Subject: Crop spraying drones for the hill districts, 100 a year

Dear design office,

Our provincial plant protection service lends equipment to growers on terraces and wet fields where no tractor can go. We plan to tender for 100 battery-powered multirotor spraying drones a year, and we would like you to develop one.

It should be of the 10 litre class and carry 10 kg of liquid. We spray from about 2 m above the crop and need at least 20 litres a hectare at 5 m/s, over a 4 m swath. One charge must give 6 minutes of hover at full take-off mass. If one motor stops, the machine must still come down under control.

Two people carry it, so it may weigh no more than 18 kg with batteries and an empty tank. It takes off from farm tracks and may be 2.2 m wide at most. For the road it must fit a pick-up box 1.3 m long, 1.3 m wide and 0.9 m high.

We already own chargers and a stock of lithium packs: 22.2 V, 16 Ah, 195 x 77 x 65 mm, 1.95 kg, with a two-pole plug for 200 A. Please use these. The operator wears gloves and must change packs and refill without tools.

Pesticide, liquid fertiliser and a garden hose will all reach the machine. Our depots do the repairs with hand tools, and must be able to replace a broken arm by itself.

Bids above 9,000 euros, without batteries, are unlikely to win. We expect a maker with an ordinary light engineering shop (welding, turning, sheet work, milling, printing) and suppliers for castings, composites, plastics moulding, extrusions, electronics, springs and surface treatment.

Kind regards,
Equipment purchasing, Provincial Plant Protection Service

# The design

**What has to stay in the air**

I size for the limit: 18 kg empty plus 10 kg of liquid is 28 kg, or 275 N. With four rotors, one dead motor is a crash. Eight would land more surely, but cost two more motors, controllers and folding arms. I take six. When one stops, its opposite must throttle back too, so I count on four.

The track allows 2.2 m. Rotors 660 mm from the centre also stand 660 mm from each other, so 23 inch propellers (584 mm) leave 76 mm between tips and span 1.90 m. Larger ones would fit, but lengthen the arms and raise their bending.

The six discs cover 1.61 m². Ideal hover power is 275 N x √(275 / (2 x 1.225 x 1.61)) = 2.3 kW; at half efficiency, 4.6 kW. With the customer's packs in parallel, the common leads would carry 207 A at 22.2 V. In series it is 104 A at 44.4 V, well inside the 200 A plugs. Using 80 % of 16 Ah, that is 7.4 minutes against the 6 asked, so one pair is enough.

I estimate 117 N peak thrust a rotor at 6,000 rpm. Hover at 46 N then needs about 3,750 rpm and 1.3 N m, taking a propeller efficiency of 75 %; peak needs about 3.3 N m. A bought 6215 outrunner gives 1.6 N m rated and 3.5 N m peak, driving directly, on two sealed 6801 bearings. Four rotors lift 468 N, 1.7 times the weight. Only 6 % of torque is left at peak, on an estimate, so it must be measured before the motor is ordered.

**Arms that lift closes**

The arms must fold to fit the pick-up. Folding sideways, six of them would cross each other. Folding upward, lift would open the joint. I fold them down, so lift presses the arm socket's face against its root block, and the latch above only holds the arm up on the ground.

Peak thrust, 481 mm from the fold pin, makes 56 N m. The face's pressure centres about 31 mm above the pin, which therefore sees 1.8 kN. A 5 mm pin in 42CrMo4 bends to roughly 650 MPa, taken between the centres of lugs and bushes. Tempered bar yields at about 900 MPa. This is the thinnest margin in the arm, and the pin's fatigue has still to be worked out.

The tube is 30 x 1.5 mm. At the socket's mouth, 427 mm from the rotor, it sees 50 N m / 912 mm³ = 55 MPa. Carbon tube would save about 0.45 kg over six arms. I choose 6061 aluminium because of the price, and because the speed controller sits in the tube and needs a wall that conducts: a heat bridge is screwed up against it. Dowels at both ends keep the rotor upright.

Power and signal leads cross the hinge inside braided sleeving, gripped by a rubber bush in the block. Loose turns in the tube hold the length that folding draws out.

**A hub that is also a box**

Two 2 mm plates stand 40 mm apart with the root blocks between them. One arm's moment becomes 117 N x 505 mm / 42 mm = 1.4 kN in each plate, in its plane, which sheet carries well: about 20 MPa over a block's 36 mm width. A cast hub would need a pattern and machining all round; at 100 a year, laser-cut sheet and milled blocks need no tooling. Panels bedded in sealant close the sides, and a membrane vent lets the box breathe.

The distribution board lifts out through the deck, and a bay at each arm gives two fingers room at its plug. Each controller has its own 60 A fuse and the common path has none, so a fault in one arm leaves the other five running. The packs' series link runs through an arming plug at the rear; pulling it cuts every drive.

The packs lie side by side on the deck under a vacuum-formed ASA dome. It hinges at the front and shuts with four captive quarter-turn studs. The two satellite antennas, with their compasses, stand behind it on masts.

**Liquid in the middle**

The tank hangs under the hub, between the legs, so the balance hardly shifts as it empties. A plain box would waste the room between the splayed legs; a hexagon whose walls lean with them fills it. Under its belt the walls slope in and pass the boom's hinges with 3 mm to spare. With its floor 140 mm above the ground the tank would hold only 9.5 litres, so the slope ends in a well that goes down to 120 mm. That leaves 52 mm under the outlet's elbow. Rotomoulding suits 100 a year, where a blow-moulding tool would not pay. The material is HDPE, so turned fittings can be welded on. Foam pads take up 1.3 mm of the moulding's scatter; a tank 1 % small draws back 1.8 mm, as its leaning walls also sit lower, so they must be thicker. Two pockets in the top break the slosh.

For a landing I take three times the weight on two legs: 412 N each. With the foot 91.4 mm out from the leg's top, the 13.14 mm spigot sees 37.7 N m / 223 mm³ = 169 MPa, before the notch at its shoulder. Legs and sockets are therefore 7075, which yields at about 500 MPa. Printed nylon tees join the tubes, one piece for all eight joints.

**Spraying and folding the boom**

The swath takes 4 m x 5 m/s = 0.12 ha a minute, so 2.4 L/min. Four 110-02 nozzles give 0.8 L/min each at 3 bar. A bought diaphragm pump for 5 L/min feeds them. Nozzles under the motors would need a hose over every fold. A boom under two opposite arms keeps the liquid off the arms, with nozzles 545 and 905 mm from the centre.

Each half swings aft with its stay, like a jib. Disc springs set about 1.4 N m of friction, to be tested: enough to stay put in flight, yet to yield if the boom snags. The stops stand at 60°, where the boom lies clear of the folding arms.

**Blades**

The blades need a thin, twisted section that repeats closely, or the propellers won't balance. That justifies injection moulds even at 600 of each hand a year, in PA6 with 30 % glass. At 6,000 rpm each pulls with an estimated 1.5 kN. It swings on a 10 mm steel sleeve clamped between hub and plate, because a bare M4 bolt would bend.

**Building and repairing it**

Root blocks and leg sockets go on the lower plate first, then radios, panels and deck. The board goes in through the deck. Legs, tank, rails, skids, pump and boom follow. Each arm is built on the bench, its plug is fed through the block, and one pin hangs it. Flight controller, packs, dome and masts close the job. To replace an arm, the depot takes off the packs, unplugs the arm's leads, presses its latch, and draws one clip and one pin; the leads' bush comes out with the arm.

**Check against the brief**

The model that follows doesn't yet have the folding stand. That, the trial of the landing on four rotors and the changes named here hold up its release.

- 10 litres: met at the drawn size only. The well adds 0.7 litres to 9.5, which makes 10.2; 0.2 of that stays air above the breather's mouth, and 10.0 is left for liquid. The structure is sized for 10 kg. A moulding 1 % small all round would hold 0.3 litres less and miss, so the well must grow by that much, and the first tanks must be filled and measured.
- 20 L/ha: to be tested. The nozzles pass 3.2 L/min at 3 bar, or 27 L/ha, but the pump's 5 L/min is its open flow. The 4 m swath is to be tested too; the gap between the inner nozzles is 1,090 mm against 360 mm between the outer pairs.
- Hover: 7.4 minutes worked out at 28 kg, to be tested.
- One motor out: to be tested. Four rotors at 69 N each need about 2 N m, above the motors' rated 1.6 N m, and they can't steer yaw at all: any change that keeps the machine level leaves their torques balanced. The flight controller must therefore be set to let the heading drift and land at once, to be tried first on a tether. The buyer must say whether that counts as control; if not, it takes eight rotors.
- Mass: estimated at 14.2 kg with packs, though the parts as drawn add up to nearer 16 kg, against 18 kg. The first machine must be weighed.
- Width: met, 1.90 m over the propellers.
- Pick-up box, 1.3 x 1.3 x 0.9 m: met without the stand, about 0.98 x 1.12 x 0.71 m folded; on its stand 0.71 - 0.20 + 0.25 = 0.76 m high, with the feet's spread still to be worked out.
- Existing packs: met for size and voltage, two in series. The sockets assume 10 mm poles, so we must ask the buyer for the plug's make.
- Packs and refilling without tools: met by straps, hand plugs, quarter-turn studs and a fluted cap. Gloves are to be tried.
- Chemicals and hosing: to be tested, once the leads are sealed in their bushes; the braided sleeving lets water into the hub.
- Arm replaced by itself with hand tools: met, by one clip and one pin; the plug, 17.7 mm across, passes the 20 mm bore.
- 9,000 euros: not costed; every part must be priced before the bid. Aluminium stock, sheet, printed nylon and bought drives serve it.

The folded arms reach 200 mm below the skids. The empty machine must be lifted to fold, and then stands on its locked arms, on their printed end covers. The boom still sticks out when folded. Both come from the simple hinges, and the lifting stays open. A stand 250 mm high must carry the skids instead, for folding and on the road, so that nobody holds the machine up over moving arms; its feet have to clear them and keep it from tipping. Until those feet are worked out, folding without lifting is missed.

design.py (build123d, millimetres) builds the pieces and their assembly, and ends with product, the parts list, where each made piece names the folder of its shop programs. Its other words: bodies: what moves as one, the first standing still; joins: how the copies of a body hold; joints: a tree, each at 0 in the pose drawn; stops: copies that meet at the end of a range; springs: their two ends; cables: drawn only; order: each copy with the way it comes from, and how far; show: about six seconds of the product at work; slings: cloth or cord fast to two bodies; carries: the load of its use; yearly: how many are made in a year; spec: the ratings, loads, sizes and flows of such a product; drives: what moves each axis; tools: tool points with their payload; balances: it walks, flies, swims or balances. Part 1 of 4:

FILE: design.py
"""Six-rotor crop spraying drone of the 10 litre class, with folding arms, blades and boom wings."""

import functools
import math

from build123d import *


def sin(angle):
    return math.sin(math.radians(angle))


def cos(angle):
    return math.cos(math.radians(angle))


def tan(angle):
    return math.tan(math.radians(angle))


def turned(x, y, angle, about=(0, 0)):
    """A point of a plane, turned anticlockwise."""
    x, y = x - about[0], y - about[1]
    return about[0] + x * cos(angle) - y * sin(angle), about[1] + x * sin(angle) + y * cos(angle)


SIDES = (1, -1)
PITCH = {2.5: 0.45, 3: 0.5, 4: 0.7, 5: 0.8, 6: 1}
CLEARANCE = {2.5: 2.9, 3: 3.4, 4: 4.5, 5: 5.5}
LEAD_IN, PLUG_GRIP, LIGHT_PRESS, PRESS, PRINT_PLAY = 0.4, 0.02, 0.02, 0.03, 0.4

# Layout: hexa X, two of the arms over the boom
ARM_ANGLES = [30 + 60 * k for k in range(6)]
SIDE_ANGLES = [60 * k for k in range(6)]
ROTOR_ANGLES = [12, 12, -5, -60, -60, 87]
ROTOR_SENSE = [1, -1, 1, -1, 1, -1]
ARM_Z = 342
ROOT_R = 185
MOTOR_R = 660
DIHEDRAL = 1

# Hub
SHEET = 2
HUB_GAP = 40
FLOOR_Z = ARM_Z - HUB_GAP / 2
HUB_BOTTOM = FLOOR_Z - SHEET
CEILING_Z = ARM_Z + HUB_GAP / 2
DECK_Z = CEILING_Z + SHEET
HUB_APOTHEM = 153
PANEL_APOTHEM = 148
PANEL_LENGTH = 127.8  # bedded in sealant, which closes the 0.2 at their ends and round their tabs
TAB_WIDTH, TAB_PITCH, TAB_PLAY = 14, 70, 0.3
STANDOFF_R, STANDOFF_D = 136, 6
STANDOFF_SPOTS = [turned(STANDOFF_R, 0, a) for a in SIDE_ANGLES]
STANDOFF_THREAD = 8
GROMMET_HOLE, GROMMET_D, GROMMET_LIP, LEAD_D = 8, 10, 1.5, 3.5  # each grommet grips one lead
ANTENNA_LEAD_Y = 18  # the antennas' leads rise between the masts' ears, clear of the deck's edge
REAR_GROMMETS = [(ANTENNA_LEAD_Y, 11), (-ANTENNA_LEAD_Y, 11), (32, -10), (-32, -10), (-44, -10)]  # y, and height over the arms' axis
FLOOR_GROMMET, VENT_SPOT = (-40, -118), (-40, 118)
ACCESS_APOTHEM, ACCESS_CORNER = 72, 25  # the board lifts out through the deck
BAY_R, BAY_WIDTH = 78, 44  # room for two fingers at each arm's plug

# Root block; x runs outward from the face that the arm bears on
BLOCK_LENGTH, BLOCK_WIDTH = 59, 36
FORK_X, FORK_GAP, FORK_R = -30, 23, 6.5
BLOCK_BORE, CABLE_BORE = 20, 22
PIVOT = (-6, -27)
PIVOT_D = 5
LUG_BACK, LUG_FRONT, LUG_BOTTOM, LUG_R = -12.5, -3.8, -41, 4.5
LOCK_R, LOCK_ANGLE = 9, 260  # an indexing plunger in one lug locks the folded arm
LOCK_AT = turned(PIVOT[0] + LOCK_R, PIVOT[1], LOCK_ANGLE, PIVOT)
LOCK_THREAD, LOCK_PIN, LOCK_STROKE, LOCK_BODY = 6, 4, 4, 12
SLEEVING_D, LEAD_BUSH_FLANGE, LEAD_BUSH_LENGTH, LEAD_BUSH_SEAT = 12, (24, 2), 10, (24.5, -3)
FIN = 18
LUG_GAP = FIN + 0.4
RIDGE_BACK, RIDGE_TOP, RIDGE_LEAD = -5.9, 26, 2
UPPER_EAR, LOWER_EAR = ROOT_R - 7, ROOT_R - 13
HEEL_NOTCH = 3.5
BLOCK_THREAD = 9
TOP_SCREWS = [(x, s * 12.5) for x in (-51, -16) for s in SIDES]
BOTTOM_SCREWS = [(-22, s * 12) for s in SIDES]
CATCH_X, RECEPTACLE_D, RECEPTACLE_DEPTH, RECEPTACLE_FLANGE = -19, 10, 7, 12

# Arm socket, latch and tube
ARM_D, ARM_WALL, ARM_LENGTH, ARM_SEAT = 30, 1.5, 500, 30.1
COIL_X, COIL_R, COIL_PITCH = 92, 9, 78  # slack of the leads
SOCKET_LENGTH, SOCKET_D, SOCKET_FLOOR = 48, 35, 3
SOCKET_FLANGE, SOCKET_TOP, KEEL_Z = 8, 19, -26.5
SOCKET_BLEND, SOCKET_LEAD_IN = 5.5, 0.6
TONGUE_R, TONGUE_DEPTH, HEEL_LENGTH = 6.5, 9.5, 6.5
FOLD = 86
BUSH_D, BUSH_LENGTH = 7, 8
PIN_HEAD, PIN_PLAY, PIN_GROOVE, PIN_GROOVE_WIDTH, PIN_END = (8, 2), 0.04, 4, 0.75, 1.6
PIN_GRIP, PIN_CENTRE = BLOCK_WIDTH + 0.2, 1.6
SLIT, SLIT_SAW, SLIT_END = 1.5, 50, (34, -38)
PINCH_SCREWS = [(26, -21.7), (41, -21.7)]
DOWEL_X, DOWEL_D = 36, 3
LATCH_PIVOT, LATCH_PIN_D, LATCH_WIDTH, EAR_R, EAR_TOP = (7, 24.5), 3, 10, 4.5, 30
LATCH_GAP = LATCH_WIDTH + 0.4
LATCH_TIP, LATCH_TIP_R = (46, 32), 1.5
HOOK_X, HOOK_Z, HOOK_RAKE, HOOK_ROOF, LATCH_TOP = -5.3, 23.2, 6, 27.7, 31  # the hook enters with 0.3 to spare and its rake takes up the play; it bears above its pin, so load keeps it shut
SPRING_X, SPRING_SEAT, SPRING_Z = 20, 6.6, 16.5
SPRING_D, SPRING_WIRE, SPRING_COILS, SPRING_FREE, SPRING_FITTED = 6, 0.8, 6, 15.3, 12.5  # 12 N as fitted: the thumb needs 4 N to start the latch and 10 N to open it
TIP_REACH = math.dist(LATCH_TIP, LATCH_PIVOT)
LATCH_SWING = math.degrees(math.asin((LATCH_TIP[1] - LATCH_PIVOT[1]) / TIP_REACH) + math.asin((LATCH_PIVOT[1] - SOCKET_TOP - LATCH_TIP_R) / TIP_REACH))

# Motor mount; x runs outward from the motor's axis
MOUNT_BACK, MOUNT_FRONT, MOUNT_WIDTH, MOUNT_HALF = -32, 28, 44, 18
MOUNT_SPLIT, MOUNT_CORNER, MOUNT_BEVEL = 0.5, 5, 1.9
MOUNT_SCREWS = [(x, s * 18.5) for x in (-23, 3) for s in SIDES]
MOUNT_THREAD, MOUNT_SEAT_Z, MOUNT_SEAT_D = 8, -8, 6.5
MOTOR_SCREWS = [turned(17.5, 0, 45 + 90 * k) for k in range(4)]  # 6215 motor: four M4 on a 35 circle
MOTOR_SEAT_Z, MOTOR_SEAT_D = 14, 8
COVER_SCREWS = [(s * 16, z) for z in (9, -9) for s in SIDES]
COVER_THREAD, COVER_SEAT = 6, 3
COVER_DEPTH, COVER_TONGUE, COVER_PILOT = 10.5, (18, 32), 4
MOUNT_DOWEL_X = 20  # keeps the rotor's axis upright
ESC, ESC_X = (100, 22, 13), -72  # the 50 mm of tube ahead of it hold the phase leads' bullet plugs
BRIDGE_X, BRIDGE_LENGTH, PASTE = -36, 52, 0.25
BRIDGE_SCREWS, BRIDGE_HEAD_ROOM = (-26, -15), 6.5

# Motor and propeller; heights from the tube's axis
MOTOR_D, MOTOR_TOP, BELL_SKIRT, BELL_WALL = 70, 48, 24.5, 1.5
MOTOR_BASE_TOP, MOTOR_THREAD = 24, 6
STATOR_D, STATOR_Z, STATOR_HEIGHT, SLOTS, POLES, AIR_GAP = 62, 27, 15, 24, 28, 0.4
BEARING = (12, 21, 5)
BEARING_Z = (22, 37)
BEARING_TUBE_D = 26
PROP_SEAT_D, PROP_SEAT_Z, PROP_PILOT = 30, 52, (6, 3)
HUB_SCREW_R = 9  # four M3 on an 18 circle: two pass the hub's pillar, two hold its foot
HUB_SCREWS, FOOT_SCREWS = [(0, s * HUB_SCREW_R) for s in SIDES], [(s * HUB_SCREW_R, 0) for s in SIDES]
HUB_WIDTH, HUB_FOOT, HUB_BLOCK, HUB_PLATE, KEY_HOLE = 24, 3.5, 10, 3, 6
BLADE_PIVOT, ROOT_D, ROOT_WALL, BLADE_WASHER = 25.5, 26, 4.3, 0.5
ROOT_BOSS, ROOT_THICK, ROOT_BLEND = 15.2, 8, 0.5  # the eye bears 1.5 kN at 6000 rpm with 60 MPa
BLADE_BOLT, BLADE_BOLT_HOLE, BLADE_SLEEVE_D, ROOT_HOLE, WAVE_GAP = 4, 4.2, 10, 10.2, 1.7  # the wave spring presses with 57 N
BLADE_GAP = WAVE_GAP + ROOT_THICK + 2 * BLADE_WASHER
HUB_HEIGHT = HUB_FOOT + BLADE_GAP
BLADE_Z = HUB_HEIGHT - BLADE_WASHER - ROOT_THICK / 2
BLADE_LAND, BLADE_CAMBER = 0.9, 0.035
# 23 x 8.8 inch blade: radius, chord, lead and height of the leading edge, angle, thickness
BLADE_ROWS = [(34, 19, 9.5, 0, 0, 3.6), (45, 22, 11, 0.8, 4, 4.4), (57, 30, 12, 4, 17, 4.3), (77, 44, 16, 7.5, 24, 3.9), (105, 49, 18, 7.5, 19, 3.6), (140, 45, 17, 7.5, 14, 3.1),
              (180, 38, 14, 8, 11, 2.7), (220, 31, 12, 8.5, 9, 2.2), (255, 24, 9, 9, 8, 1.8), (278, 17, 5, 9.5, 7, 1.5), (292, 8, 0, 9.5, 7, 1.2)]
BLADE_FOLD = (-120.7, 121.8)

# Dome
DOME_HEIGHT, DOME_WALL = 148, 2
DOME_SIDE_R, DOME_CROWN_R, DOME_FOOT_R = 175, 110, 3
RIM_R, LOBE_R = 161, 6.5
SEAL_THICK, SEAL_SQUEEZED, SEAL_INNER_R = 3, 2, 153  # closed-cell foam
DOME_Z = DECK_Z + SEAL_SQUEEZED
# It swings up on a hinge at the front, and four captive quarter-turn studs hold it shut
CATCH_ANGLES = ARM_ANGLES[1:5]
CATCH_SPOTS = [turned(ROOT_R + CATCH_X, 0, a) for a in CATCH_ANGLES]
STUD_D, STUD_HOLE, STUD_HEAD, STUD_GROOVE, STUD_NECK, RETAINER = 6, 6.5, 11, 5, 2.4, 0.8
CROSS_PIN, CATCH_GRIP, CATCH_RAMP = (2, 6), 7.5, 28
HINGE, DOME_OPEN, HINGE_SPARE = (167, 355), 100, 12
CORD_D, KNOT_D, CORD_HOLE, CORD_FOOT = 2, 5, 2.5, (32, 112)  # two cords end the swing, so that a shove doesn't bend the rim at the hinge
ANCHOR, ANCHOR_ANGLE, ANCHOR_R, ANCHOR_Z, ANCHOR_EAR = (25, 2.5), 74, 138.5, 27, 6
HINGE_PIN, HINGE_WIDTH, HINGE_SOLE, HINGE_SCREWS_Z = (4, 40), 16, -14, (0.5, -9.5)
LEAF_BACK, LEAF_FRONT, LEAF_WIDTH, LEAF_THICK, LEAF_R = -5, 6, 64, 5, 5
DOME_SCREWS = [(HINGE[0] + (LEAF_BACK + LEAF_FRONT) / 2, s * 26) for s in SIDES]

# Packs and electronics
PACK = (195, 77, 65)
PACK_PAD, PAD_WIDTH, PAD_X = 2, 18, 88
STRAP_X, STRAP_WIDTH, STRAP_THICK = 48, 20, 1.5
PACK_SOCKET_SPOTS = [(-121.5, s * 24) for s in SIDES]
PACK_SOCKET, PACK_SOCKET_SCREWS, PACK_POLES = (16, 32), 40, 17  # two 10 mm poles
SOCKET_CUPS, SOCKET_HEIGHT, PLUG_HEIGHT, HEAVY_LEAD = 3, 12, 30, 7  # 6 AWG, thin-walled, for 200 deg C
ARMING_Z = -5
BOARD_APOTHEM, BOARD_THICK, BOARD_SPACER = 64, 2, 8
BOARD_SPOTS = [turned(50, 0, a) for a in (60, 120, 240, 300)]
BOARD_Z = FLOOR_Z + BOARD_SPACER
BOARD_TOP = BOARD_Z + BOARD_THICK
POWER_SOCKET_R, POWER_PINS_R, POWER_POLES = 50, 52.5, 7.2  # XT60
TERMINAL, TERMINAL_HEIGHT, TERMINAL_PIN, TERMINAL_PIN_PITCH = 13, 10, 1.5, 2.54
TERMINAL_PINS = [(i * TERMINAL_PIN_PITCH, j * TERMINAL_PIN_PITCH) for i in range(-2, 3) for j in range(-2, 3)]
TONGUE, CONE_WASHER = 1.5, (14, 6.4, 1.5)  # DIN 6796 M6 as drawn flat
TERMINAL_SPOTS = [(-48, s * 10) for s in SIDES]  # plus, minus
TERMINAL_TOP = BOARD_TOP + TERMINAL_HEIGHT
LUG_LENGTH, LUG_BARREL, LUG_SPLAY = 32, 10, 17
CURRENT_SENSOR, CURRENT_SENSOR_HOLE, CURRENT_SENSOR_AT = (12, 24), 13, 43
TAP_R, TAP_POLES, TAP_LENGTH, TAP_ANGLES = 61, 3.96, 16, (0, 120, 60)  # JST VH
POST_HEIGHT = 15
TRAY = (68, 100)
TRAY_Z = BOARD_TOP + POST_HEIGHT
CONTROLLER = (60, 45, 12.5)
CONTROLLER_Z = TRAY_Z + SHEET + 2
MODULE_R, MODULE, MODULE_ANGLES, TAPE = 113, (28, 36, 12), (0, 60, 300), 1
# The aerials stand on the deck, under the plastic dome: one of the receiver's on each side of the packs, and the telemetry radio's in front
RECEIVER_AERIALS, TELEMETRY_AERIAL = [(20, s * 104) for s in SIDES], (120, 0)
SMA_D, SMA_PITCH, SMA_HOLE, SMA_LENGTH = 6.35, 0.706, 6.5, 9

# Two satellite antennas, side by side behind the dome
MAST_X, MAST_Y, MAST_D, MAST_LENGTH, MAST_BORE = -170, 34, 4, 70, 4.2
MAST_FLAT, FOOT_DOWEL, FOOT_DOWEL_X = 1.5, (2.5, 6), 4.5  # dowel, flat and the antenna's two screws give the compass its heading
MAST_SPOTS = [(MAST_X, s * MAST_Y) for s in SIDES]
FOOT_D, FOOT_HEIGHT, FOOT_BORE, FOOT_THREAD, FOOT_SCREW_Z = 14, 28, 14, 8, 21
SEAT_D, SEAT_HEIGHT, SEAT_BORE, SEAT_STEM, SEAT_FLANGE, SEAT_SCREW_Z = 30, 14, 8, 10, 2.5, 3
ANTENNA_SCREWS = [(0, s * 11.5) for s in SIDES]
ANTENNA_D, ANTENNA_HEIGHT = 50, 10
MAST_Z = DECK_Z + FOOT_HEIGHT - FOOT_BORE
SEAT_Z = MAST_Z + MAST_LENGTH - SEAT_BORE

# Landing gear; lengths along a leg run down from the hub's underside
LEG_D, LEG_WALL, LEG_X, LEG_SPLAY = 16, 1.5, 115, 17
TRACK, SKID_LENGTH = 380, 412
TIP_D, TIP_LENGTH, TIP_END, TIP_STRETCH = 25, 80, 3, 0.4
SKID_Z, RAIL_Z = TIP_D / 2, 155


def leg_y(z):
    return TRACK / 2 - (z - SKID_Z) * tan(LEG_SPLAY)


LEG_SHOULDER, LEG_BOLT, SPIGOT_LENGTH, SPIGOT_PLAY, SPIGOT_LEAD_IN = 9, 24, 36, 0.3, 0.6
LEG_SEAT, LEG_PLAY = 13.2, 0.06  # the leg's end is reamed for its spigot
LEG_SOCKET_WIDTH, LEG_FLANGE = 20, 5
SHARED_SCREW_R = LEG_X / cos(30)
LEG_INNER_SCREW, LEG_TOP_SCREW, LEG_TOP_THREAD = SHARED_SCREW_R * sin(30) - leg_y(HUB_BOTTOM), 2, 9.5
RAIL_DOWN, SKID_DOWN = ((HUB_BOTTOM - z) / cos(LEG_SPLAY) for z in (RAIL_Z, SKID_Z))
TEE_D, TEE_BORE, TEE_RUN, TEE_STEM, TEE_BOLT, TEE_GRIP = 21, LEG_D + PRINT_PLAY, 26, 29, 20, 10
TEE_FLOOR = TEE_D / 2
CROSS_HOLE = 3.2

# Tank: a hexagon whose walls lean with the legs
TANK_TOP, BELT_TOP, BELT_BOTTOM, TANK_WALL = 302, 201, 191, 3
TANK_FLOOR = [(162, 105), (132, 100), (120, 24)]  # height, apothem; the well makes up the 10 litres and stays clear of the knuckles
TANK_CORNER, TANK_SHOULDER, TANK_BELT_R = 18, 16, 6
BAFFLE_X, BAFFLE, BAFFLE_RIM = 45, (100, 20, 40), 6
SLEEVE_D, SLEEVE_END, LEDGE_WIDTH, LEDGE_AT, LEDGE_REACH = 21, 143, 14, 131, 31
TANK_PAD, TANK_PAD_FITTED, TANK_PAD_ENDS = 4, 2.7, (40, 114)  # foam takes up the moulding's 1 % of size
WALL_LEAN = math.degrees(math.atan(tan(LEG_SPLAY) * cos(30)))


def tank_apothem(z):
    return LEG_X * sin(30) + leg_y(z) * cos(30) - (SLEEVE_D / 2 + TANK_PAD_FITTED) / cos(WALL_LEAN)


NECK_Z, NECK_D, NECK_BORE, NECK_RISE = 256, 36, 30, 45
NECK_START, NECK_BEND_R, NECK_END = 15, 60, 38
FLANGE_D, FLANGE_THICK = 60, 4
BREATHER_X, BREATHER_HOLE, BREATHER_HOOD = -84, 12, (40, 14)  # lets out the air above the neck, so that the tank fills to its top
NECK_BEND = NECK_RISE - WALL_LEAN
NECK_ELBOW = (NECK_START + NECK_BEND_R * sin(NECK_BEND), NECK_BEND_R * (1 - cos(NECK_BEND)))
NECK_MOUTH = (NECK_ELBOW[0] + NECK_END * cos(NECK_BEND), NECK_ELBOW[1] + NECK_END * sin(NECK_BEND))
FILLER_THREAD, FILLER_PITCH, THREAD_LEAD_IN = 36, 2, 1.3  # M36 x 2
COLLAR_LENGTH, COLLAR_FOOT, COLLAR_RELIEF = 21, 3, (33, 6)  # the seated cap's mouth stays 1.75 clear of the foot
CAP_D, CAP_HEIGHT, CAP_TOP, CAP_RELIEF, CAP_EDGE = 46, 21, 3, (37, 5), 1.5
CAP_FLUTES, FLUTE_D, FLUTE_DEPTH, FLUTE_END = 12, 8, 1.5, 6
GASKET_THICK, GASKET_SQUEEZED, CAP_GASKET_SQUEEZED = 2, 1.6, 1.75
OUTLET_D, OUTLET_LENGTH, OUTLET_THREAD, OUTLET_PITCH, OUTLET_BORE = 26, 28, 16, 1.5, 14.5  # M16 x 1.5
OUTLET_THREAD_LENGTH, STRAINER_THREAD = 19, 18
OUTLET_HOLE, COLLAR_BORE, WELD_SPIGOT, WELD_PLAY = 19, 25, 2.5, 0.4
SENSOR_D, SENSOR_HEIGHT, SENSOR_EDGE, SENSOR_FLANGE, SENSOR_ANGLE = 26.4, 16.5, 1.5, (28, 3), 120
RING_D, RING_HEIGHT, RING_BORE, RING_BEAD = 33, 19.5, 29, 25.2
RING_FOOT, RING_SLOT, RING_LEAD_IN = 3, 14, 30  # two crossed slots leave four fingers, and the sensor's lead passes between two of them
BARB_ROOT, BARB_TIP = (SENSOR_HEIGHT - SENSOR_EDGE + (SENSOR_D - d) / 2 for d in (RING_BORE, RING_BEAD))
BARB_RAMP = (RING_BORE - RING_BEAD) / 2 / tan(RING_LEAD_IN)
SUMP_Z = TANK_FLOOR[-1][0]
ELBOW_Z = 60

# Pump
PUMP_X, PUMP_Z, PUMP_AXIS = -183, 252, 27
BRACKET_Y = (-42, 22)
PUMP_SCREWS = [(s * 16, y) for s in SIDES for y in BRACKET_Y]
BRACKET_THICK, BRACKET_WEB_X, BRACKET_ENDS = 10, -158, (-99, -206)  # two hangers, stiff enough to ring well above the pump's and the rotors' turns
BRACKET_ARM, BRACKET_SHELF, BRACKET_ROOM, BRACKET_THREAD = 14, 10, 3, 9.5
BRACKET_SCREW_X = (-106, -141)
BRACKET_SCREWS = [(x, y) for y in BRACKET_Y for x in BRACKET_SCREW_X]

# Boom; x runs along a wing from its hinge
WING_Y, BOOM_END, WING_FOLD = 164, 925, 60  # both wings fold aft, and at their stops they lie clear of the folding arms
BOOM_D, BOOM_WALL = 12, 1
NOZZLE_Y, STAY_Y = (545, 905), 630
KNUCKLE_WIDTH, KNUCKLE_R, KNUCKLE_LUG, KNUCKLE_BORE = 30, 11, 8, 16.2
WING_REACH = WING_Y - leg_y(RAIL_Z)
WING_ROOT_R, WING_ROOT_LENGTH, WING_ROOT_THICK, WING_HEEL, WING_FLANK = 6.5, 16, 10, 15, 7
WING_SPIGOT, WING_BOLT_X, WING_HOLE = 22, 28, 6.1
SHOULDER, WING_WASHER, DISC_STACK = (6, 16), (12, 6.1, 1), (12.5, 6.2, 4)  # the shoulder seats on the knuckle; the discs press with 600 N, for 1.4 N m of friction
CLIP_D, CLIP_WIDTH, CLIP_EARS, CLIP_EAR_WIDTH, CLIP_SLIT, CLIP_BOLT = 20, 16, 7, 10, 1.4, 14
STAY_D, STAY_WALL, STAY_END_D, STAY_GRIP, STAY_SET_BACK = 8, 1, 11, 14, 12
EYE_D, EYE_THICK, EYE_Z = 10, 6, 298
STAY_POST_D, STAY_POST_STEP = 7, 5
STAY_TAB = 4
STAY_FOOT = (STAY_Y - WING_Y, RAIL_Z + CLIP_BOLT)
STAY_SLOPE = math.degrees(math.atan2(EYE_Z - STAY_FOOT[1], STAY_FOOT[0]))
STAY_LENGTH = round(math.hypot(STAY_FOOT[0], EYE_Z - STAY_FOOT[1]) - 2 * STAY_SET_BACK)
HOSE_TEE_X, HOSE_TEE_D, HOSE_TEE_BRANCH_D, TIE_WIDTH, TIE_THICK = -52, 11, 10.6, 3.6, 1
HOSE_TEE_DROP = (LEG_D + HOSE_TEE_D) / 2
NOZZLE_BARB_Z, NOZZLE_VALVE_Z, NOZZLE_CAP_Z, NOZZLE_TIP_Z = -29, -53, -68, -84

X, Y, Z = Vector(1, 0, 0), Vector(0, 1, 0), Vector(0, 0, 1)
ON_BASE = (Align.CENTER, Align.CENTER, Align.MIN)


# ---------------------------------------------------------------- features

def rod(start, way, d, length, mode=Mode.ADD):
    with Locations(Plane(start, z_dir=way)):
        Cylinder(d / 2, length, align=ON_BASE, mode=mode)


def bore(start, way, d, depth):
    rod(start, way, d, depth, Mode.SUBTRACT)


def tap_drill_depth(d, depth):
    return depth + 3 * PITCH[d]


def tapped(start, way, d, depth):
    """A blind thread, with the tap drill's hole running on beyond it."""
    bore(start, way, d, depth)
    bore(start, way, d - PITCH[d], tap_drill_depth(d, depth))


def lead_in(mouth, way, d, size=LEAD_IN):
    with Locations(Plane(mouth, z_dir=way)):
        Cone(d / 2 + size, d / 2, size, align=ON_BASE, mode=Mode.SUBTRACT)


def block(xs, ys, zs, mode=Mode.ADD):
    with Locations((min(xs), min(ys), min(zs))):
        Box(*(abs(a - b) for a, b in (xs, ys, zs)), align=Align.MIN, mode=mode)


def outline(points, radii=None):
    """A closed sketch through points; radii rounds the corners of those indices."""
    with BuildSketch() as sketch:
        with BuildLine():
            Polyline(*points, close=True)
        make_face()
        for index, radius in (radii or {}).items():
            fillet(sketch.vertices().sort_by_distance((*points[index], 0))[0], radius)
    return sketch.sketch


def across(sketch, width, mode=Mode.ADD):
    """Extrudes a side view (x, z) evenly to both sides."""
    extrude(Plane.XZ * sketch, amount=width / 2, both=True, mode=mode)


def spun(points, radii=None, mode=Mode.ADD):
    """Revolves a half section (r, z) about z."""
    revolve(Plane.XZ * outline(points, radii), Axis.Z, mode=mode)


def holes(spots, d):
    with Locations(*spots):
        Circle(d / 2, mode=Mode.SUBTRACT)


def round_corners(sketch, radius, keep):
    fillet([v for v in sketch.vertices() if keep(v)], radius)


def on_arms(spots):
    return [turned(ROOT_R + x, y, a) for a in ARM_ANGLES for x, y in spots]


@functools.cache
def ring(d, hole, height):
    with BuildPart() as piece:
        Cylinder(d / 2, height, align=ON_BASE)
        Hole(hole / 2)
    return piece.part


def tube(d, wall, length, cross=()):
    """A tube along x from the origin; cross: (x, angle from +y about x) of its bolt holes."""
    with BuildPart() as piece:
        rod((0, 0, 0), X, d, length)
        bore((0, 0, 0), X, d - 2 * wall, length)
        for x, angle in cross:
            way = Vector(0, cos(angle), sin(angle))
            bore(X * x + way * d, -way, CROSS_HOLE, 2 * d)
    return piece.part


# ---------------------------------------------------------------- hub

def tab_slots():
    for angle in SIDE_ANGLES:
        with Locations(*[turned(PANEL_APOTHEM, s * TAB_PITCH / 2, angle) for s in SIDES]):
            Rectangle(SHEET + TAB_PLAY, TAB_WIDTH + TAB_PLAY, rotation=angle, mode=Mode.SUBTRACT)


LEG_TOP_SPOTS = [(sx * LEG_X, sy * (leg_y(HUB_BOTTOM) + LEG_TOP_SCREW)) for sy in SIDES for sx in SIDES]
PACK_SOCKET_HOLES = [(x, y + s * PACK_SOCKET_SCREWS / 2) for x, y in PACK_SOCKET_SPOTS for s in SIDES]
STRAP_Y = PACK[1] + STRAP_THICK / 2


def access_opening():
    with BuildSketch() as opening:
        add(outline([turned(ACCESS_APOTHEM / cos(30), 0, a) for a in SIDE_ANGLES], dict.fromkeys(range(6), ACCESS_CORNER)))
        with PolarLocations(BAY_R - 10, 6, start_angle=ARM_ANGLES[0]):
            SlotCenterToCenter(20, BAY_WIDTH)
        round_corners(opening, 3, lambda v: abs(math.hypot(v.X, v.Y) - math.hypot(ACCESS_APOTHEM, BAY_WIDTH / 2)) < 0.01)
    return opening.sketch


def make_lower_plate():
    with BuildPart() as plate:
        with BuildSketch() as flat:
            Polygon(*[p for a in ARM_ANGLES for p in (turned(HUB_APOTHEM, PANEL_LENGTH / 2, a - 30), turned(LOWER_EAR, -BLOCK_WIDTH / 2, a),
                                                      turned(LOWER_EAR, BLOCK_WIDTH / 2, a), turned(HUB_APOTHEM, -PANEL_LENGTH / 2, a + 30))], align=None)
            fillet(flat.vertices(), 2)
            with PolarLocations(LOWER_EAR, 6, start_angle=30):
                RectangleRounded(2 * HEEL_NOTCH, LUG_GAP + 3, 1.5, mode=Mode.SUBTRACT)
            holes(on_arms([*BOTTOM_SCREWS, (SHARED_SCREW_R - ROOT_R, 0)]) + LEG_TOP_SPOTS + BRACKET_SCREWS, CLEARANCE[4])
            holes(STANDOFF_SPOTS + BOARD_SPOTS + on_arms([(WING_Y - ROOT_R, 0)])[1::3], CLEARANCE[3])
            holes([FLOOR_GROMMET, VENT_SPOT], GROMMET_HOLE)
            tab_slots()
        extrude(amount=SHEET)
    return plate.part


def make_upper_plate():
    with BuildPart() as plate:
        with BuildSketch() as flat:
            Circle(RIM_R)
            for angle in ARM_ANGLES:
                Polygon(*[turned(x, y, angle) for x, y in ((148, -45), (UPPER_EAR, -BLOCK_WIDTH / 2 - 1), (UPPER_EAR, BLOCK_WIDTH / 2 + 1), (148, 45))], align=None)
            round_corners(flat, 2, lambda v: math.hypot(v.X, v.Y) > RIM_R + 1)
            with Locations(*[(x + 10, y) for x, y in MAST_SPOTS]):
                SlotCenterToCenter(20, FOOT_D + 5)
            holes(on_arms(TOP_SCREWS) + MAST_SPOTS, CLEARANCE[4])
            with Locations(*[(x + FOOT_DOWEL_X / 2, y) for x, y in MAST_SPOTS]):
                SlotCenterToCenter(FOOT_DOWEL_X + 0.4, FOOT_DOWEL[0] + 0.1, mode=Mode.SUBTRACT)
            holes(CATCH_SPOTS, RECEPTACLE_FLANGE + 0.5)
            holes([(CORD_FOOT[0], s * CORD_FOOT[1]) for s in SIDES], CORD_HOLE)
            holes([*RECEIVER_AERIALS, TELEMETRY_AERIAL], SMA_HOLE)
            holes(STANDOFF_SPOTS + PACK_SOCKET_HOLES, CLEARANCE[3])
            with Locations(*PACK_SOCKET_SPOTS):
                Rectangle(PACK_SOCKET[0] + 0.4, PACK_SOCKET[1] + 0.4, mode=Mode.SUBTRACT)
            with Locations(*[(sx * STRAP_X, sy * STRAP_Y) for sx in SIDES for sy in SIDES]):
                SlotOverall(STRAP_WIDTH + 5, 4, mode=Mode.SUBTRACT)
            add(access_opening(), mode=Mode.SUBTRACT)
            tab_slots()
        extrude(amount=SHEET)
    return plate.part


def panel_blank():
    with BuildSketch() as blank:
        Rectangle(PANEL_LENGTH, HUB_GAP - TAB_PLAY)
        with GridLocations(TAB_PITCH, 0, 2, 1):
            Rectangle(TAB_WIDTH, HUB_GAP + 2 * SHEET - 0.4)
    return blank.sketch


def make_side_panel():
    with BuildPart() as piece:
        extrude(panel_blank(), amount=SHEET)
    return piece.part


def make_front_panel():
    with BuildPart() as piece:
        with BuildSketch():
            add(panel_blank())
            holes([(0, HINGE[1] + z - ARM_Z) for z in HINGE_SCREWS_Z], CLEARANCE[4])
        extrude(amount=SHEET)
    return piece.part


def make_rear_panel():
    """Seen from behind, so that its x is the hub's -y."""
    with BuildPart() as piece:
        with BuildSketch():
            add(panel_blank())
            holes([(-y, z) for y, z in REAR_GROMMETS], GROMMET_HOLE)
            holes([(s * PACK_SOCKET_SCREWS / 2, ARMING_Z) for s in SIDES], CLEARANCE[3])
            with Locations((0, ARMING_Z)):
                Rectangle(PACK_SOCKET[1] + 0.4, PACK_SOCKET[0] + 0.4, mode=Mode.SUBTRACT)
        extrude(amount=SHEET)
    return piece.part


def make_standoff():
    with BuildPart() as piece:
        Cylinder(STANDOFF_D / 2, HUB_GAP, align=ON_BASE)
        chamfer(piece.edges().filter_by(GeomType.CIRCLE), LEAD_IN)
        tapped((0, 0, 0), Z, 3, STANDOFF_THREAD)
        tapped((0, 0, HUB_GAP), -Z, 3, STANDOFF_THREAD)
    return piece.part


def make_tray():
    with BuildPart() as piece:
        with BuildSketch():
            RectangleRounded(*TRAY, 6)
            holes(BOARD_SPOTS, CLEARANCE[3])
            with GridLocations(0, 74, 1, 2):
                SlotOverall(30, 14, mode=Mode.SUBTRACT)
        extrude(amount=SHEET)
    return piece.part


def make_distribution_board():
    with BuildPart() as piece:
        with BuildSketch():
            RegularPolygon(BOARD_APOTHEM, 6, major_radius=False)
            holes(BOARD_SPOTS, 3.2)
            holes([turned(POWER_PINS_R, s * POWER_POLES / 2, a) for a in ARM_ANGLES for s in SIDES], 2.7)
            holes([turned(TAP_R, s * TAP_POLES / 2, a) for a in TAP_ANGLES for s in SIDES], 1.7)
            holes([(x + i, y + j) for x, y in TERMINAL_SPOTS for i, j in TERMINAL_PINS], TERMINAL_PIN)
        extrude(amount=BOARD_THICK)
    return piece.part


def make_pack_pad():
    """Origin on the hub's middle."""
    with BuildPart() as piece:
        with BuildSketch():
            with Locations((PAD_X, 0)):
                RectangleRounded(PAD_WIDTH, 2 * PACK[1] - 10, 4)
            add(access_opening(), mode=Mode.SUBTRACT)
        extrude(amount=PACK_PAD)
    return piece.part


def dome_rim():
    with BuildSketch() as rim:
        Circle(RIM_R)
        for angle in CATCH_ANGLES:
            with Locations(turned(ROOT_R + CATCH_X - 5, 0, angle)):
                SlotCenterToCenter(10, 2 * LOBE_R, rotation=angle)
        with Locations((HINGE[0] + LEAF_FRONT - 20, 0)):
            RectangleRounded(40, LEAF_WIDTH, 4)
        round_corners(rim, 4, lambda v: abs(math.hypot(v.X, v.Y) - RIM_R) < 0.01 and abs(v.Y) > 1)
        holes(CATCH_SPOTS, STUD_HOLE)
        holes(DOME_SCREWS, CLEARANCE[4])
    return rim.sketch


def dome_body(inset, reach):
    """The dome's outside (inset 0) or inside (inset = wall), standing on a flange that runs out to reach."""
    crown = (0, DOME_HEIGHT - DOME_CROWN_R)
    lean = 16
    side = (crown[0] - (DOME_SIDE_R - DOME_CROWN_R) * sin(lean), crown[1] - (DOME_SIDE_R - DOME_CROWN_R) * cos(lean))
    side_r, crown_r, deck = DOME_SIDE_R - inset, DOME_CROWN_R - inset, DOME_WALL - inset
    foot = (side[0] + math.sqrt(side_r ** 2 - (deck - side[1]) ** 2), deck)
    blend = (crown_r * sin(lean), crown[1] + crown_r * cos(lean))
    with BuildPart() as body:
        with BuildSketch(Plane.XZ) as half:
            with BuildLine():
                Polyline((0, DOME_HEIGHT - inset), (0, deck - 10), (reach, deck - 10), (reach, deck), foot)
                RadiusArc(foot, blend, -side_r)
                RadiusArc(blend, (0, DOME_HEIGHT - inset), -crown_r)
            make_face()
            fillet(half.vertices().sort_by_distance((*foot, 0))[0], DOME_FOOT_R - DOME_WALL + inset)
        revolve(axis=Axis.Z)
    return body.part


def make_dome():
    with BuildPart() as dome:
        add(dome_body(0, RIM_R + 17))
        add(dome_body(DOME_WALL, RIM_R + 19), mode=Mode.SUBTRACT)
        extrude(dome_rim(), amount=DOME_HEIGHT + 1, mode=Mode.INTERSECT)
    return dome.part


def make_rim_seal():
    with BuildPart() as seal:
        with BuildSketch():
            Circle(RIM_R)
            Circle(SEAL_INNER_R, mode=Mode.SUBTRACT)
            holes(CATCH_SPOTS, RECEPTACLE_FLANGE + 0.5)
        extrude(amount=SEAL_THICK)
    return seal.part


LEAF_TOP = DOME_Z - HINGE[1]
LEAF_SOLE = LEAF_TOP - LEAF_THICK
HINGE_BACK = PANEL_APOTHEM + SHEET / 2 - HINGE[0]


def make_hinge_block():
    """Origin on the pin. Its nose is undercut for the leaf of the open dome."""
    brow, chin = (turned(along, LEAF_SOLE, -DOME_OPEN - HINGE_SPARE) for along in (-6.6, LEAF_FRONT + 3))
    with BuildPart() as piece:
        across(outline([(HINGE_BACK, brow[1]), brow, chin, (HINGE_BACK, HINGE_SOLE)], {1: LEAF_SOLE + 0.5, 2: 2}), HINGE_WIDTH)
        bore((0, -HINGE_WIDTH, 0), Y, HINGE_PIN[0] - PRESS, 2 * HINGE_WIDTH)
        for z in HINGE_SCREWS_Z:
            tapped((HINGE_BACK, 0, z), X, 4, BLOCK_THREAD)
    return piece.part


def make_hinge_leaf():
    """Origin on the pin."""
    with BuildPart() as piece:
        across(outline([(LEAF_BACK, LEAF_TOP), (LEAF_BACK, -LEAF_R), (LEAF_FRONT, -LEAF_R), (LEAF_FRONT, LEAF_TOP)], {1: LEAF_R, 2: LEAF_R}), HINGE_PIN[1])
        block((LEAF_BACK, LEAF_FRONT), (-HINGE_WIDTH / 2 - 0.2, HINGE_WIDTH / 2 + 0.2), (-LEAF_R, LEAF_SOLE), Mode.SUBTRACT)
        block((LEAF_BACK, LEAF_FRONT), (-LEAF_WIDTH / 2, LEAF_WIDTH / 2), (LEAF_SOLE, LEAF_TOP))
        bore((0, -LEAF_WIDTH / 2, 0), Y, HINGE_PIN[0] + 0.1, LEAF_WIDTH)
        for x, y in DOME_SCREWS:
            bore((x - HINGE[0], y, LEAF_TOP), -Z, 4, LEAF_THICK)
    return piece.part


def make_mast_foot():
    with BuildPart() as foot:
        Cylinder(FOOT_D / 2, FOOT_HEIGHT, align=ON_BASE)
        chamfer(foot.edges().filter_by(GeomType.CIRCLE), LEAD_IN)
        bore((0, 0, FOOT_HEIGHT), -Z, MAST_BORE, FOOT_BORE)
        tapped((0, 0, 0), Z, 4, FOOT_THREAD)
        bore((0, 0, FOOT_SCREW_Z), -X, 3, FOOT_D)
        bore((FOOT_DOWEL_X, 0, 0), Z, FOOT_DOWEL[0] - LIGHT_PRESS, FOOT_DOWEL[1] - SHEET + 0.2)
    return foot.part


def make_mast():
    with BuildPart() as mast:
        rod((0, 0, 0), X, MAST_D, MAST_LENGTH)
        block((0, MAST_LENGTH), (-MAST_D, MAST_D), (MAST_FLAT, MAST_D), Mode.SUBTRACT)
    return mast.part


SEAT_PROFILE = [(0, 0), (SEAT_STEM / 2, 0), (SEAT_STEM / 2, 5.5), (8.5, SEAT_HEIGHT - SEAT_FLANGE), (SEAT_D / 2, SEAT_HEIGHT - SEAT_FLANGE), (SEAT_D / 2, SEAT_HEIGHT), (0, SEAT_HEIGHT)]


def make_antenna_seat():
    with BuildPart() as seat:
        spun(SEAT_PROFILE)
        bore((0, 0, 0), Z, MAST_BORE, SEAT_BORE)
        bore((0, 0, SEAT_SCREW_Z), -X, 3, SEAT_STEM)
        for x, y in ANTENNA_SCREWS:
            bore((x, y, SEAT_HEIGHT), -Z, CLEARANCE[2.5], SEAT_FLANGE)
    return seat.part


# ---------------------------------------------------------------- arm root

def leaning(x, z):
    """Where a point of the socket lies on the block, once the arm has its dihedral."""
    return turned(x, z, DIHEDRAL, PIVOT)


def make_root_block():
    half = HUB_GAP / 2
    with BuildPart() as piece:
        with BuildSketch() as side:
            add(outline([(-BLOCK_LENGTH, -half), (LUG_BACK, -half), (LUG_BACK, LUG_BOTTOM), (LUG_FRONT, LUG_BOTTOM), leaning(0, PIVOT[1]), leaning(0, RIDGE_TOP - RIDGE_LEAD),
                         (leaning(0, RIDGE_TOP)[0] - RIDGE_LEAD, RIDGE_TOP), (RIDGE_BACK, RIDGE_TOP), (RIDGE_BACK, half), (-BLOCK_LENGTH, half)], {2: LUG_R, 3: LUG_R, 4: LUG_R}))
            with Locations((FORK_X - BLOCK_LENGTH / 2, 0)):
                RectangleRounded(BLOCK_LENGTH, FORK_GAP, FORK_R, mode=Mode.SUBTRACT)
            holes([PIVOT], PIVOT_D)
        across(side.sketch, BLOCK_WIDTH)
        block((LUG_BACK - 1, 2), (-LUG_GAP / 2, LUG_GAP / 2), (LUG_BOTTOM, -half), Mode.SUBTRACT)
        bore((2, 0, 0), -X, BLOCK_BORE, -FORK_X + 10)
        bore((LEAD_BUSH_SEAT[1], 0, 0), X, LEAD_BUSH_SEAT[0], 5)
        bore((LOCK_AT[0], 0, LOCK_AT[1]), Y, LOCK_THREAD, BLOCK_WIDTH)
        for x, y in TOP_SCREWS:
            (bore if x < FORK_X else tapped)((x, y, half), -Z, 4, BLOCK_THREAD)
        for x, y in BOTTOM_SCREWS:
            tapped((x, y, -half), Z, 4, BLOCK_THREAD)
        bore((CATCH_X, 0, half), -Z, RECEPTACLE_D, RECEPTACLE_DEPTH + 0.5)
        bore((SHARED_SCREW_R - ROOT_R, 0, -half), Z, 4, half)
        bore((WING_Y - ROOT_R, 0, -half), Z, 3, half)
        for s in SIDES:
            lead_in((PIVOT[0], s * BLOCK_WIDTH / 2, PIVOT[1]), -Y * s, PIVOT_D)
    return piece.part


def socket_side():
    """The socket's fin from the side: latch ears above, keel and tongue below. The heel ends the fold."""
    down, lift = FOLD - DIHEDRAL, -HUB_GAP / 2 - PIVOT[1]
    heel = [turned(PIVOT[0] - t, PIVOT[1] + lift, down, PIVOT) for t in (2, HEEL_LENGTH)]
    crown, sole = PIVOT[1] + TONGUE_R, PIVOT[1] - TONGUE_DEPTH
    ear_x = LATCH_PIVOT[0]
    with BuildSketch() as side:
        add(outline([(0, crown), (PIVOT[0], crown), PIVOT, turned(PIVOT[0] + TONGUE_R, PIVOT[1], 170, PIVOT), *heel, (PIVOT[0] - 4.5, sole), (4, sole), (20, KEEL_Z), (SOCKET_LENGTH, KEEL_Z), (SOCKET_LENGTH, SOCKET_TOP),
                     (ear_x + EAR_R + 3, SOCKET_TOP), (ear_x + EAR_R - 0.4, EAR_TOP), (ear_x - EAR_R + 0.3, EAR_TOP), (0, SOCKET_TOP)], {6: 6, 7: 8, 8: 8, 11: 4.2, 12: 4, 13: 4}))
        with Locations(PIVOT):
            Circle(TONGUE_R)
    return side.sketch


LOCK_HOLE = turned(*LOCK_AT, FOLD - DIHEDRAL, PIVOT)  # comes under the plunger at the end of the fold


def make_arm_socket():
    with BuildPart() as piece:
        with BuildSketch(Plane.YZ) as end:
            Circle(SOCKET_D / 2)
            Rectangle(FIN, 90)
            round_corners(end, SOCKET_BLEND, lambda v: abs(abs(v.X) - FIN / 2) < 0.01 and abs(v.Y) < SOCKET_D)
        extrude(amount=SOCKET_LENGTH)
        with BuildSketch(Plane.YZ) as flange:
            RectangleRounded(BLOCK_WIDTH, 2 * SOCKET_TOP - 1, 3)
            Rectangle(FIN, 90)
            round_corners(flange, SOCKET_BLEND, lambda v: abs(abs(v.X) - FIN / 2) < 0.01 and abs(v.Y) < SOCKET_D)
        extrude(amount=SOCKET_FLANGE)
        block((-20, 0), (-FIN / 2, FIN / 2), (-45, 0))
        across(socket_side(), BLOCK_WIDTH + 2, Mode.INTERSECT)
        block((-1, SOCKET_LENGTH), (-LATCH_GAP / 2, LATCH_GAP / 2), (SOCKET_TOP, 40), Mode.SUBTRACT)
        bore((SOCKET_FLOOR, 0, 0), X, ARM_SEAT, SOCKET_LENGTH)
        bore((-1, 0, 0), X, CABLE_BORE, SOCKET_LENGTH)
        lead_in((SOCKET_LENGTH, 0, 0), -X, ARM_SEAT, SOCKET_LEAD_IN)
        lead_in((0, 0, 0), X, CABLE_BORE, SOCKET_LEAD_IN)
        with BuildSketch() as slit:
            with Locations((SLIT_END[0] + SLIT_SAW / 2, SLIT_END[1])):
                SlotCenterToCenter(SLIT_SAW, SLIT_SAW)
        across(slit.sketch, SLIT, Mode.SUBTRACT)
        bore((PIVOT[0], -FIN, PIVOT[1]), Y, BUSH_D, 2 * FIN)
        bore((LOCK_HOLE[0], -FIN, LOCK_HOLE[1]), Y, LOCK_PIN + 0.2, 2 * FIN)
        bore((LATCH_PIVOT[0], -FIN, LATCH_PIVOT[1]), Y, LATCH_PIN_D - PRESS, 2 * FIN)
        for x, z in PINCH_SCREWS:
            bore((x, 0, z), Y, CLEARANCE[4], FIN)
            bore((x, 0, z), -Y, 4, FIN)
        bore((SPRING_X, 0, SPRING_Z), Z, SPRING_SEAT, 5)
        bore((DOWEL_X, 0, 0), Z, DOWEL_D - PRESS, SOCKET_TOP)
    return piece.part


def make_latch():
    """A rocker: the thumb presses its tail and lifts the hook from behind the block's ridge. Origin on its pin."""
    tip_x, tip_z = LATCH_TIP
    points = [(HOOK_X, HOOK_Z), (HOOK_X + (HOOK_ROOF - HOOK_Z) * tan(HOOK_RAKE), HOOK_ROOF), (2.5, HOOK_ROOF), (2.5, SOCKET_TOP), (4.5, SOCKET_TOP), (12, 22.5), (tip_x, tip_z - LATCH_TIP_R), (tip_x, tip_z + LATCH_TIP_R),
              (14, LATCH_TOP), (-10, LATCH_TOP), (-10, 26.5), (HOOK_X - 1.4, HOOK_Z)]
    with BuildPart() as piece:
        with BuildSketch() as side:
            add(outline([(x - LATCH_PIVOT[0], z - LATCH_PIVOT[1]) for x, z in points], {1: 1.6, 2: 1.6, 5: 8, 8: 20, 9: 2}))
            with Locations((tip_x - LATCH_PIVOT[0], tip_z - LATCH_PIVOT[1])):
                Circle(LATCH_TIP_R)
            holes([(0, 0)], LATCH_PIN_D + 0.1)
        across(side.sketch, LATCH_WIDTH)
        bore((SPRING_X - LATCH_PIVOT[0], 0, SPRING_Z + SPRING_FITTED - LATCH_PIVOT[1]), -Z, SPRING_SEAT, 6)
    return piece.part


def make_latch_spring():
    return ring(SPRING_D, SPRING_D - 2 * SPRING_WIRE, SPRING_FITTED)


def make_fold_pin():
    r, head_r, end = (PIVOT_D - PIN_PLAY) / 2, PIN_HEAD[0] / 2, PIN_GRIP + PIN_GROOVE_WIDTH + PIN_END
    with BuildPart() as pin:
        spun([(0, -PIN_HEAD[1]), (head_r, -PIN_HEAD[1]), (head_r, 0), (r, 0), (r, PIN_GRIP), (PIN_GROOVE / 2, PIN_GRIP), (PIN_GROOVE / 2, PIN_GRIP + PIN_GROOVE_WIDTH),
              (r, PIN_GRIP + PIN_GROOVE_WIDTH), (r, end - LEAD_IN), (r - LEAD_IN, end), (PIN_CENTRE / 2, end), (0, end - PIN_CENTRE * cos(30))])
    return pin.part


MOUNT_AT = MOTOR_R - ROOT_R - SOCKET_FLOOR


def make_arm_tube():
    """Both dowel holes lie on one line. The root's goes on through the lower wall, and drains the arm by the socket's slit."""
    with BuildPart() as piece:
        add(tube(ARM_D, ARM_WALL, ARM_LENGTH))
        bore((DOWEL_X - SOCKET_FLOOR, 0, -ARM_D), Z, DOWEL_D + 0.1, 2 * ARM_D)
        bore((MOUNT_AT + MOUNT_DOWEL_X, 0, 0), Z, DOWEL_D + 0.1, ARM_D)
        for x in BRIDGE_SCREWS:
            bore((MOUNT_AT + x, 0, 0), Z, CLEARANCE[3], ARM_D)
    return piece.part


# ---------------------------------------------------------------- motor mount and propeller

def mount_plan():
    half = MOUNT_WIDTH / 2
    return outline([(MOUNT_BACK, -half), (MOUNT_FRONT, -half), (MOUNT_FRONT, half), (MOUNT_BACK, half)], {0: MOUNT_CORNER, 1: 2, 2: 2, 3: MOUNT_CORNER})

def make_motor_saddle():
    with BuildPart() as piece:
        extrude(Plane.XY.offset(MOUNT_SPLIT) * mount_plan(), amount=MOUNT_HALF - MOUNT_SPLIT)
        bore((MOUNT_BACK, 0, 0), X, ARM_D, MOUNT_FRONT - MOUNT_BACK)
        for x, y in MOTOR_SCREWS:
            bore((x, y, 0), Z, MOTOR_SEAT_D, MOTOR_SEAT_Z)
            bore((x, y, 0), Z, CLEARANCE[4], MOUNT_HALF)
        for x, y in MOUNT_SCREWS:
            tapped((x, y, MOUNT_SPLIT), Z, 3, MOUNT_THREAD)
        bore((MOUNT_DOWEL_X, 0, 0), Z, DOWEL_D - PRESS, MOUNT_HALF)
        for x in BRIDGE_SCREWS:
            bore((x, 0, 0), Z, BRIDGE_HEAD_ROOM, MOUNT_HALF)
        for y, z in COVER_SCREWS[:2]:
            tapped((MOUNT_FRONT, y, z), -X, 2.5, COVER_THREAD)
    return piece.part


def make_motor_clamp():
    with BuildPart() as piece:
        extrude(Plane.XY.offset(-MOUNT_HALF) * mount_plan(), amount=MOUNT_HALF - MOUNT_SPLIT)
        chamfer(piece.edges().group_by(Axis.Z)[0], MOUNT_BEVEL)
        bore((MOUNT_BACK, 0, 0), X, ARM_D, MOUNT_FRONT - MOUNT_BACK)
        for x, y in MOUNT_SCREWS:
            bore((x, y, 0), -Z, CLEARANCE[3], MOUNT_HALF)
            with BuildSketch(Plane.XY.offset(MOUNT_SEAT_Z)):
                with Locations((x, y + math.copysign(3, y))):
                    SlotCenterToCenter(6, MOUNT_SEAT_D, rotation=90)
            extrude(amount=-MOUNT_HALF, mode=Mode.SUBTRACT)
        for y, z in COVER_SCREWS[2:]:
            tapped((MOUNT_FRONT, y, z), -X, 2.5, COVER_THREAD)
    return piece.part


def make_end_cover():
    """Closes the tube and hides the phase leads. Origin on the motor's axis."""
    nose, tongue_width, tongue_top = MOUNT_FRONT + COVER_DEPTH, *COVER_TONGUE
    with BuildPart() as piece:
        across(outline([(MOUNT_FRONT, -MOUNT_HALF), (nose - 6, -MOUNT_HALF), (nose, 0), (nose, tongue_top), (MOUNT_FRONT, tongue_top)], {1: 3, 2: 30, 3: 2}), MOUNT_WIDTH)
        extrude(outline([(MOUNT_FRONT, -20), (MOUNT_FRONT + 4, -20), (nose, -9), (nose, 9), (MOUNT_FRONT + 4, 20), (MOUNT_FRONT, 20)], {1: 3, 2: 12, 3: 12, 4: 3}), amount=50, both=True, mode=Mode.INTERSECT)
        for s in SIDES:
            block((0, 50), (s * tongue_width / 2, s * 30), (MOUNT_HALF, 40), Mode.SUBTRACT)
        bore((0, 0, MOUNT_HALF), Z, MOTOR_D + 2, 20)
        block((MOUNT_FRONT, nose - 3.5), (-6.5, 6.5), (-3, MOUNT_HALF + 1), Mode.SUBTRACT)
        with BuildSketch(Plane.YZ.offset(MOUNT_FRONT - COVER_PILOT)):
            Circle(ARM_D / 2 - ARM_WALL - PRINT_PLAY)
            with Locations((0, -ARM_D / 2)):
                Rectangle(ARM_D, 14, mode=Mode.INTERSECT)
        extrude(amount=COVER_PILOT + 1)
        for y, z in COVER_SCREWS:
            bore((MOUNT_FRONT, y, z), X, CLEARANCE[2.5], COVER_DEPTH)
            bore((MOUNT_FRONT + COVER_SEAT, y, z), X, 5.2, COVER_DEPTH)
    return piece.part


def make_heat_bridge():
    """Bonded to the speed controller's plate and screwed up against the tube's wall; thermal paste carries its heat on into the tube and the mount, which stand in the rotor's wash."""
    with BuildPart() as bridge:
        rod((-BRIDGE_LENGTH / 2, 0, 0), X, ARM_D - 2 * ARM_WALL - 2 * PASTE, BRIDGE_LENGTH)
        block((-BRIDGE_LENGTH, BRIDGE_LENGTH), (-ARM_D, ARM_D), (-ARM_D, ESC[2] / 2), Mode.SUBTRACT)
        chamfer(bridge.faces().sort_by(Axis.X)[0].edges().filter_by(GeomType.CIRCLE), SPIGOT_LEAD_IN)
        for x in BRIDGE_SCREWS:
            bore((x - BRIDGE_X, 0, 0), Z, 3, ARM_D)
    return bridge.part


BLADE_BOLTS = [(s * BLADE_PIVOT, 0) for s in SIDES]


def hub_plan(bolt_hole, foot_hole):
    with BuildSketch() as plan:
        SlotCenterToCenter(2 * BLADE_PIVOT, HUB_WIDTH)
        holes(BLADE_BOLTS, bolt_hole)
        holes(HUB_SCREWS, CROSS_HOLE)
        holes(FOOT_SCREWS, foot_hole)
    return plan.sketch


def make_propeller_hub():
    with BuildPart() as hub:
        extrude(hub_plan(BLADE_BOLT, CROSS_HOLE), amount=HUB_HEIGHT)
        for s in SIDES:
            block((s * HUB_BLOCK / 2, s * 50), (-HUB_WIDTH, HUB_WIDTH), (HUB_FOOT, HUB_HEIGHT), Mode.SUBTRACT)
        Hole(PROP_PILOT[0] / 2)
        lead_in((0, 0, 0), Z, PROP_PILOT[0])
    return hub.part


def make_hub_plate():
    with BuildPart() as plate:
        extrude(hub_plan(BLADE_BOLT_HOLE, KEY_HOLE), amount=HUB_PLATE)
    return plate.part


def make_blade_sleeve():
    """The bolt clamps this solid between hub and plate, and the blade swings on it."""
    return ring(BLADE_SLEEVE_D, BLADE_BOLT_HOLE, BLADE_GAP)


def blade_line(row, side):
    """Points from the leading to the trailing edge: the upper face (side 1), the lower (-1) or the camber line (0)."""
    radius, chord, lead, height, angle, thick = row
    blunt = min(1, max(0, (77 - radius) / 34))
    points = []
    for k in range(9):
        u = (1 - cos(22.5 * k)) / 2 * 0.6 + 0.4 * k / 8
        fullness = blunt * sin(180 * u) ** 0.6 + (1 - blunt) * sin(180 * u ** 0.65) ** 0.9 if 0 < k < 8 else 0
        camber = height - u * chord * sin(angle) + (1 - blunt) * BLADE_CAMBER * chord * 4 * u * (1 - u)
        points.append(Vector(radius - BLADE_PIVOT, lead - u * chord * cos(angle), camber + side * (BLADE_LAND + (thick - BLADE_LAND) * fullness) / 2))
    return points


def blade_aerofoil():
    sections = []
    for row in BLADE_ROWS:
        upper, lower = blade_line(row, 1), blade_line(row, -1)
        faces = [Edge.make_spline(line, parameters=list(range(9))) for line in (upper, lower[::-1])]
        sections.append(Wire([faces[0], Edge.make_line(upper[-1], lower[-1]), faces[1], Edge.make_line(lower[0], upper[0])]))
    return Solid.make_loft(sections)


def blade_eye():
    """As thick as the blade's neck, with a long boss round the hole, where the stress is highest."""
    upper = [(ROOT_HOLE / 2, ROOT_THICK / 2), (ROOT_BOSS / 2, ROOT_THICK / 2), (ROOT_BOSS / 2, ROOT_WALL / 2), (ROOT_D / 2, ROOT_WALL / 2)]
    with BuildPart() as eye:
        spun(upper + [(r, -z) for r, z in upper[::-1]], {2: ROOT_BLEND, 5: ROOT_BLEND})
    return eye.part


@functools.cache
def make_blade_ccw():
    """Origin on the pivot, in the middle of the root's thickness."""
    with BuildPart() as blade:
        add(blade_aerofoil())
        add(blade_eye())
    return blade.part


def make_blade_cw():
    with BuildPart() as blade:
        add(make_blade_ccw())
        mirror(about=Plane.XZ, mode=Mode.REPLACE)
    return blade.part


# ---------------------------------------------------------------- landing gear

def down_leg(length, out=0):
    """(y, z) of a point beside the leg's axis, from where that meets the hub."""
    return turned(out, -length, LEG_SPLAY)


def make_leg_socket():
    half, tail = LEG_SOCKET_WIDTH / 2, LEG_INNER_SCREW - 7
    along = Vector(0, *down_leg(1))
    with BuildPart() as piece:
        side = outline([(tail, 0), (tail, -LEG_FLANGE), (LEG_INNER_SCREW + 9, -LEG_FLANGE), down_leg(LEG_SHOULDER, -half), down_leg(LEG_SHOULDER, half), (down_leg(LEG_SHOULDER, half)[0], 0)], {2: 8})
        extrude(Plane.YZ * side, amount=half, both=True)
        rod(along * LEG_SHOULDER, along, LEG_SEAT - LEG_PLAY, SPIGOT_LENGTH)
        chamfer(piece.faces().sort_by(Axis((0, 0, 0), along))[-1].edges(), SPIGOT_LEAD_IN)
        bore(along * LEG_BOLT - X * half, X, CROSS_HOLE, 2 * half)
        bore((0, LEG_INNER_SCREW, 0), -Z, CLEARANCE[4], LEG_FLANGE)
        tapped((0, LEG_TOP_SCREW, 0), -Z, 4, LEG_TOP_THREAD)
    return piece.part


LEG_LENGTH = SKID_DOWN - TEE_FLOOR - LEG_SHOULDER
LEG_HOLES = [(LEG_BOLT - LEG_SHOULDER, 0), (RAIL_DOWN - LEG_SHOULDER, 90), (SKID_DOWN - TEE_BOLT - LEG_SHOULDER, 0)]
RAIL_LENGTH = 2 * (LEG_X - TEE_FLOOR)
RAIL_HOLES = [(RAIL_LENGTH / 2 + s * (LEG_X - TEE_BOLT), 90) for s in SIDES] + [(RAIL_LENGTH / 2, 90 - LEG_SPLAY)]
SKID_HOLES = [(SKID_LENGTH / 2 + s * LEG_X, 0) for s in SIDES]


def make_leg():
    with BuildPart() as leg:
        add(tube(LEG_D, LEG_WALL, LEG_LENGTH, LEG_HOLES))
        bore((0, 0, 0), X, LEG_SEAT, SPIGOT_LENGTH + 2)
    return leg.part


def make_rail():
    return tube(LEG_D, LEG_WALL, RAIL_LENGTH, RAIL_HOLES)


def make_skid():
    return tube(LEG_D, LEG_WALL, SKID_LENGTH, SKID_HOLES)


def bolt_seats(middle, way):
    """A cross hole in a printed sleeve, with a flat for the head and one for the nut."""
    bore(Vector(middle) - way * TEE_D, way, CLEARANCE[3], 2 * TEE_D)
    for s in SIDES:
        bore(Vector(middle) + way * s * TEE_GRIP, way * s, 7.5, 2)
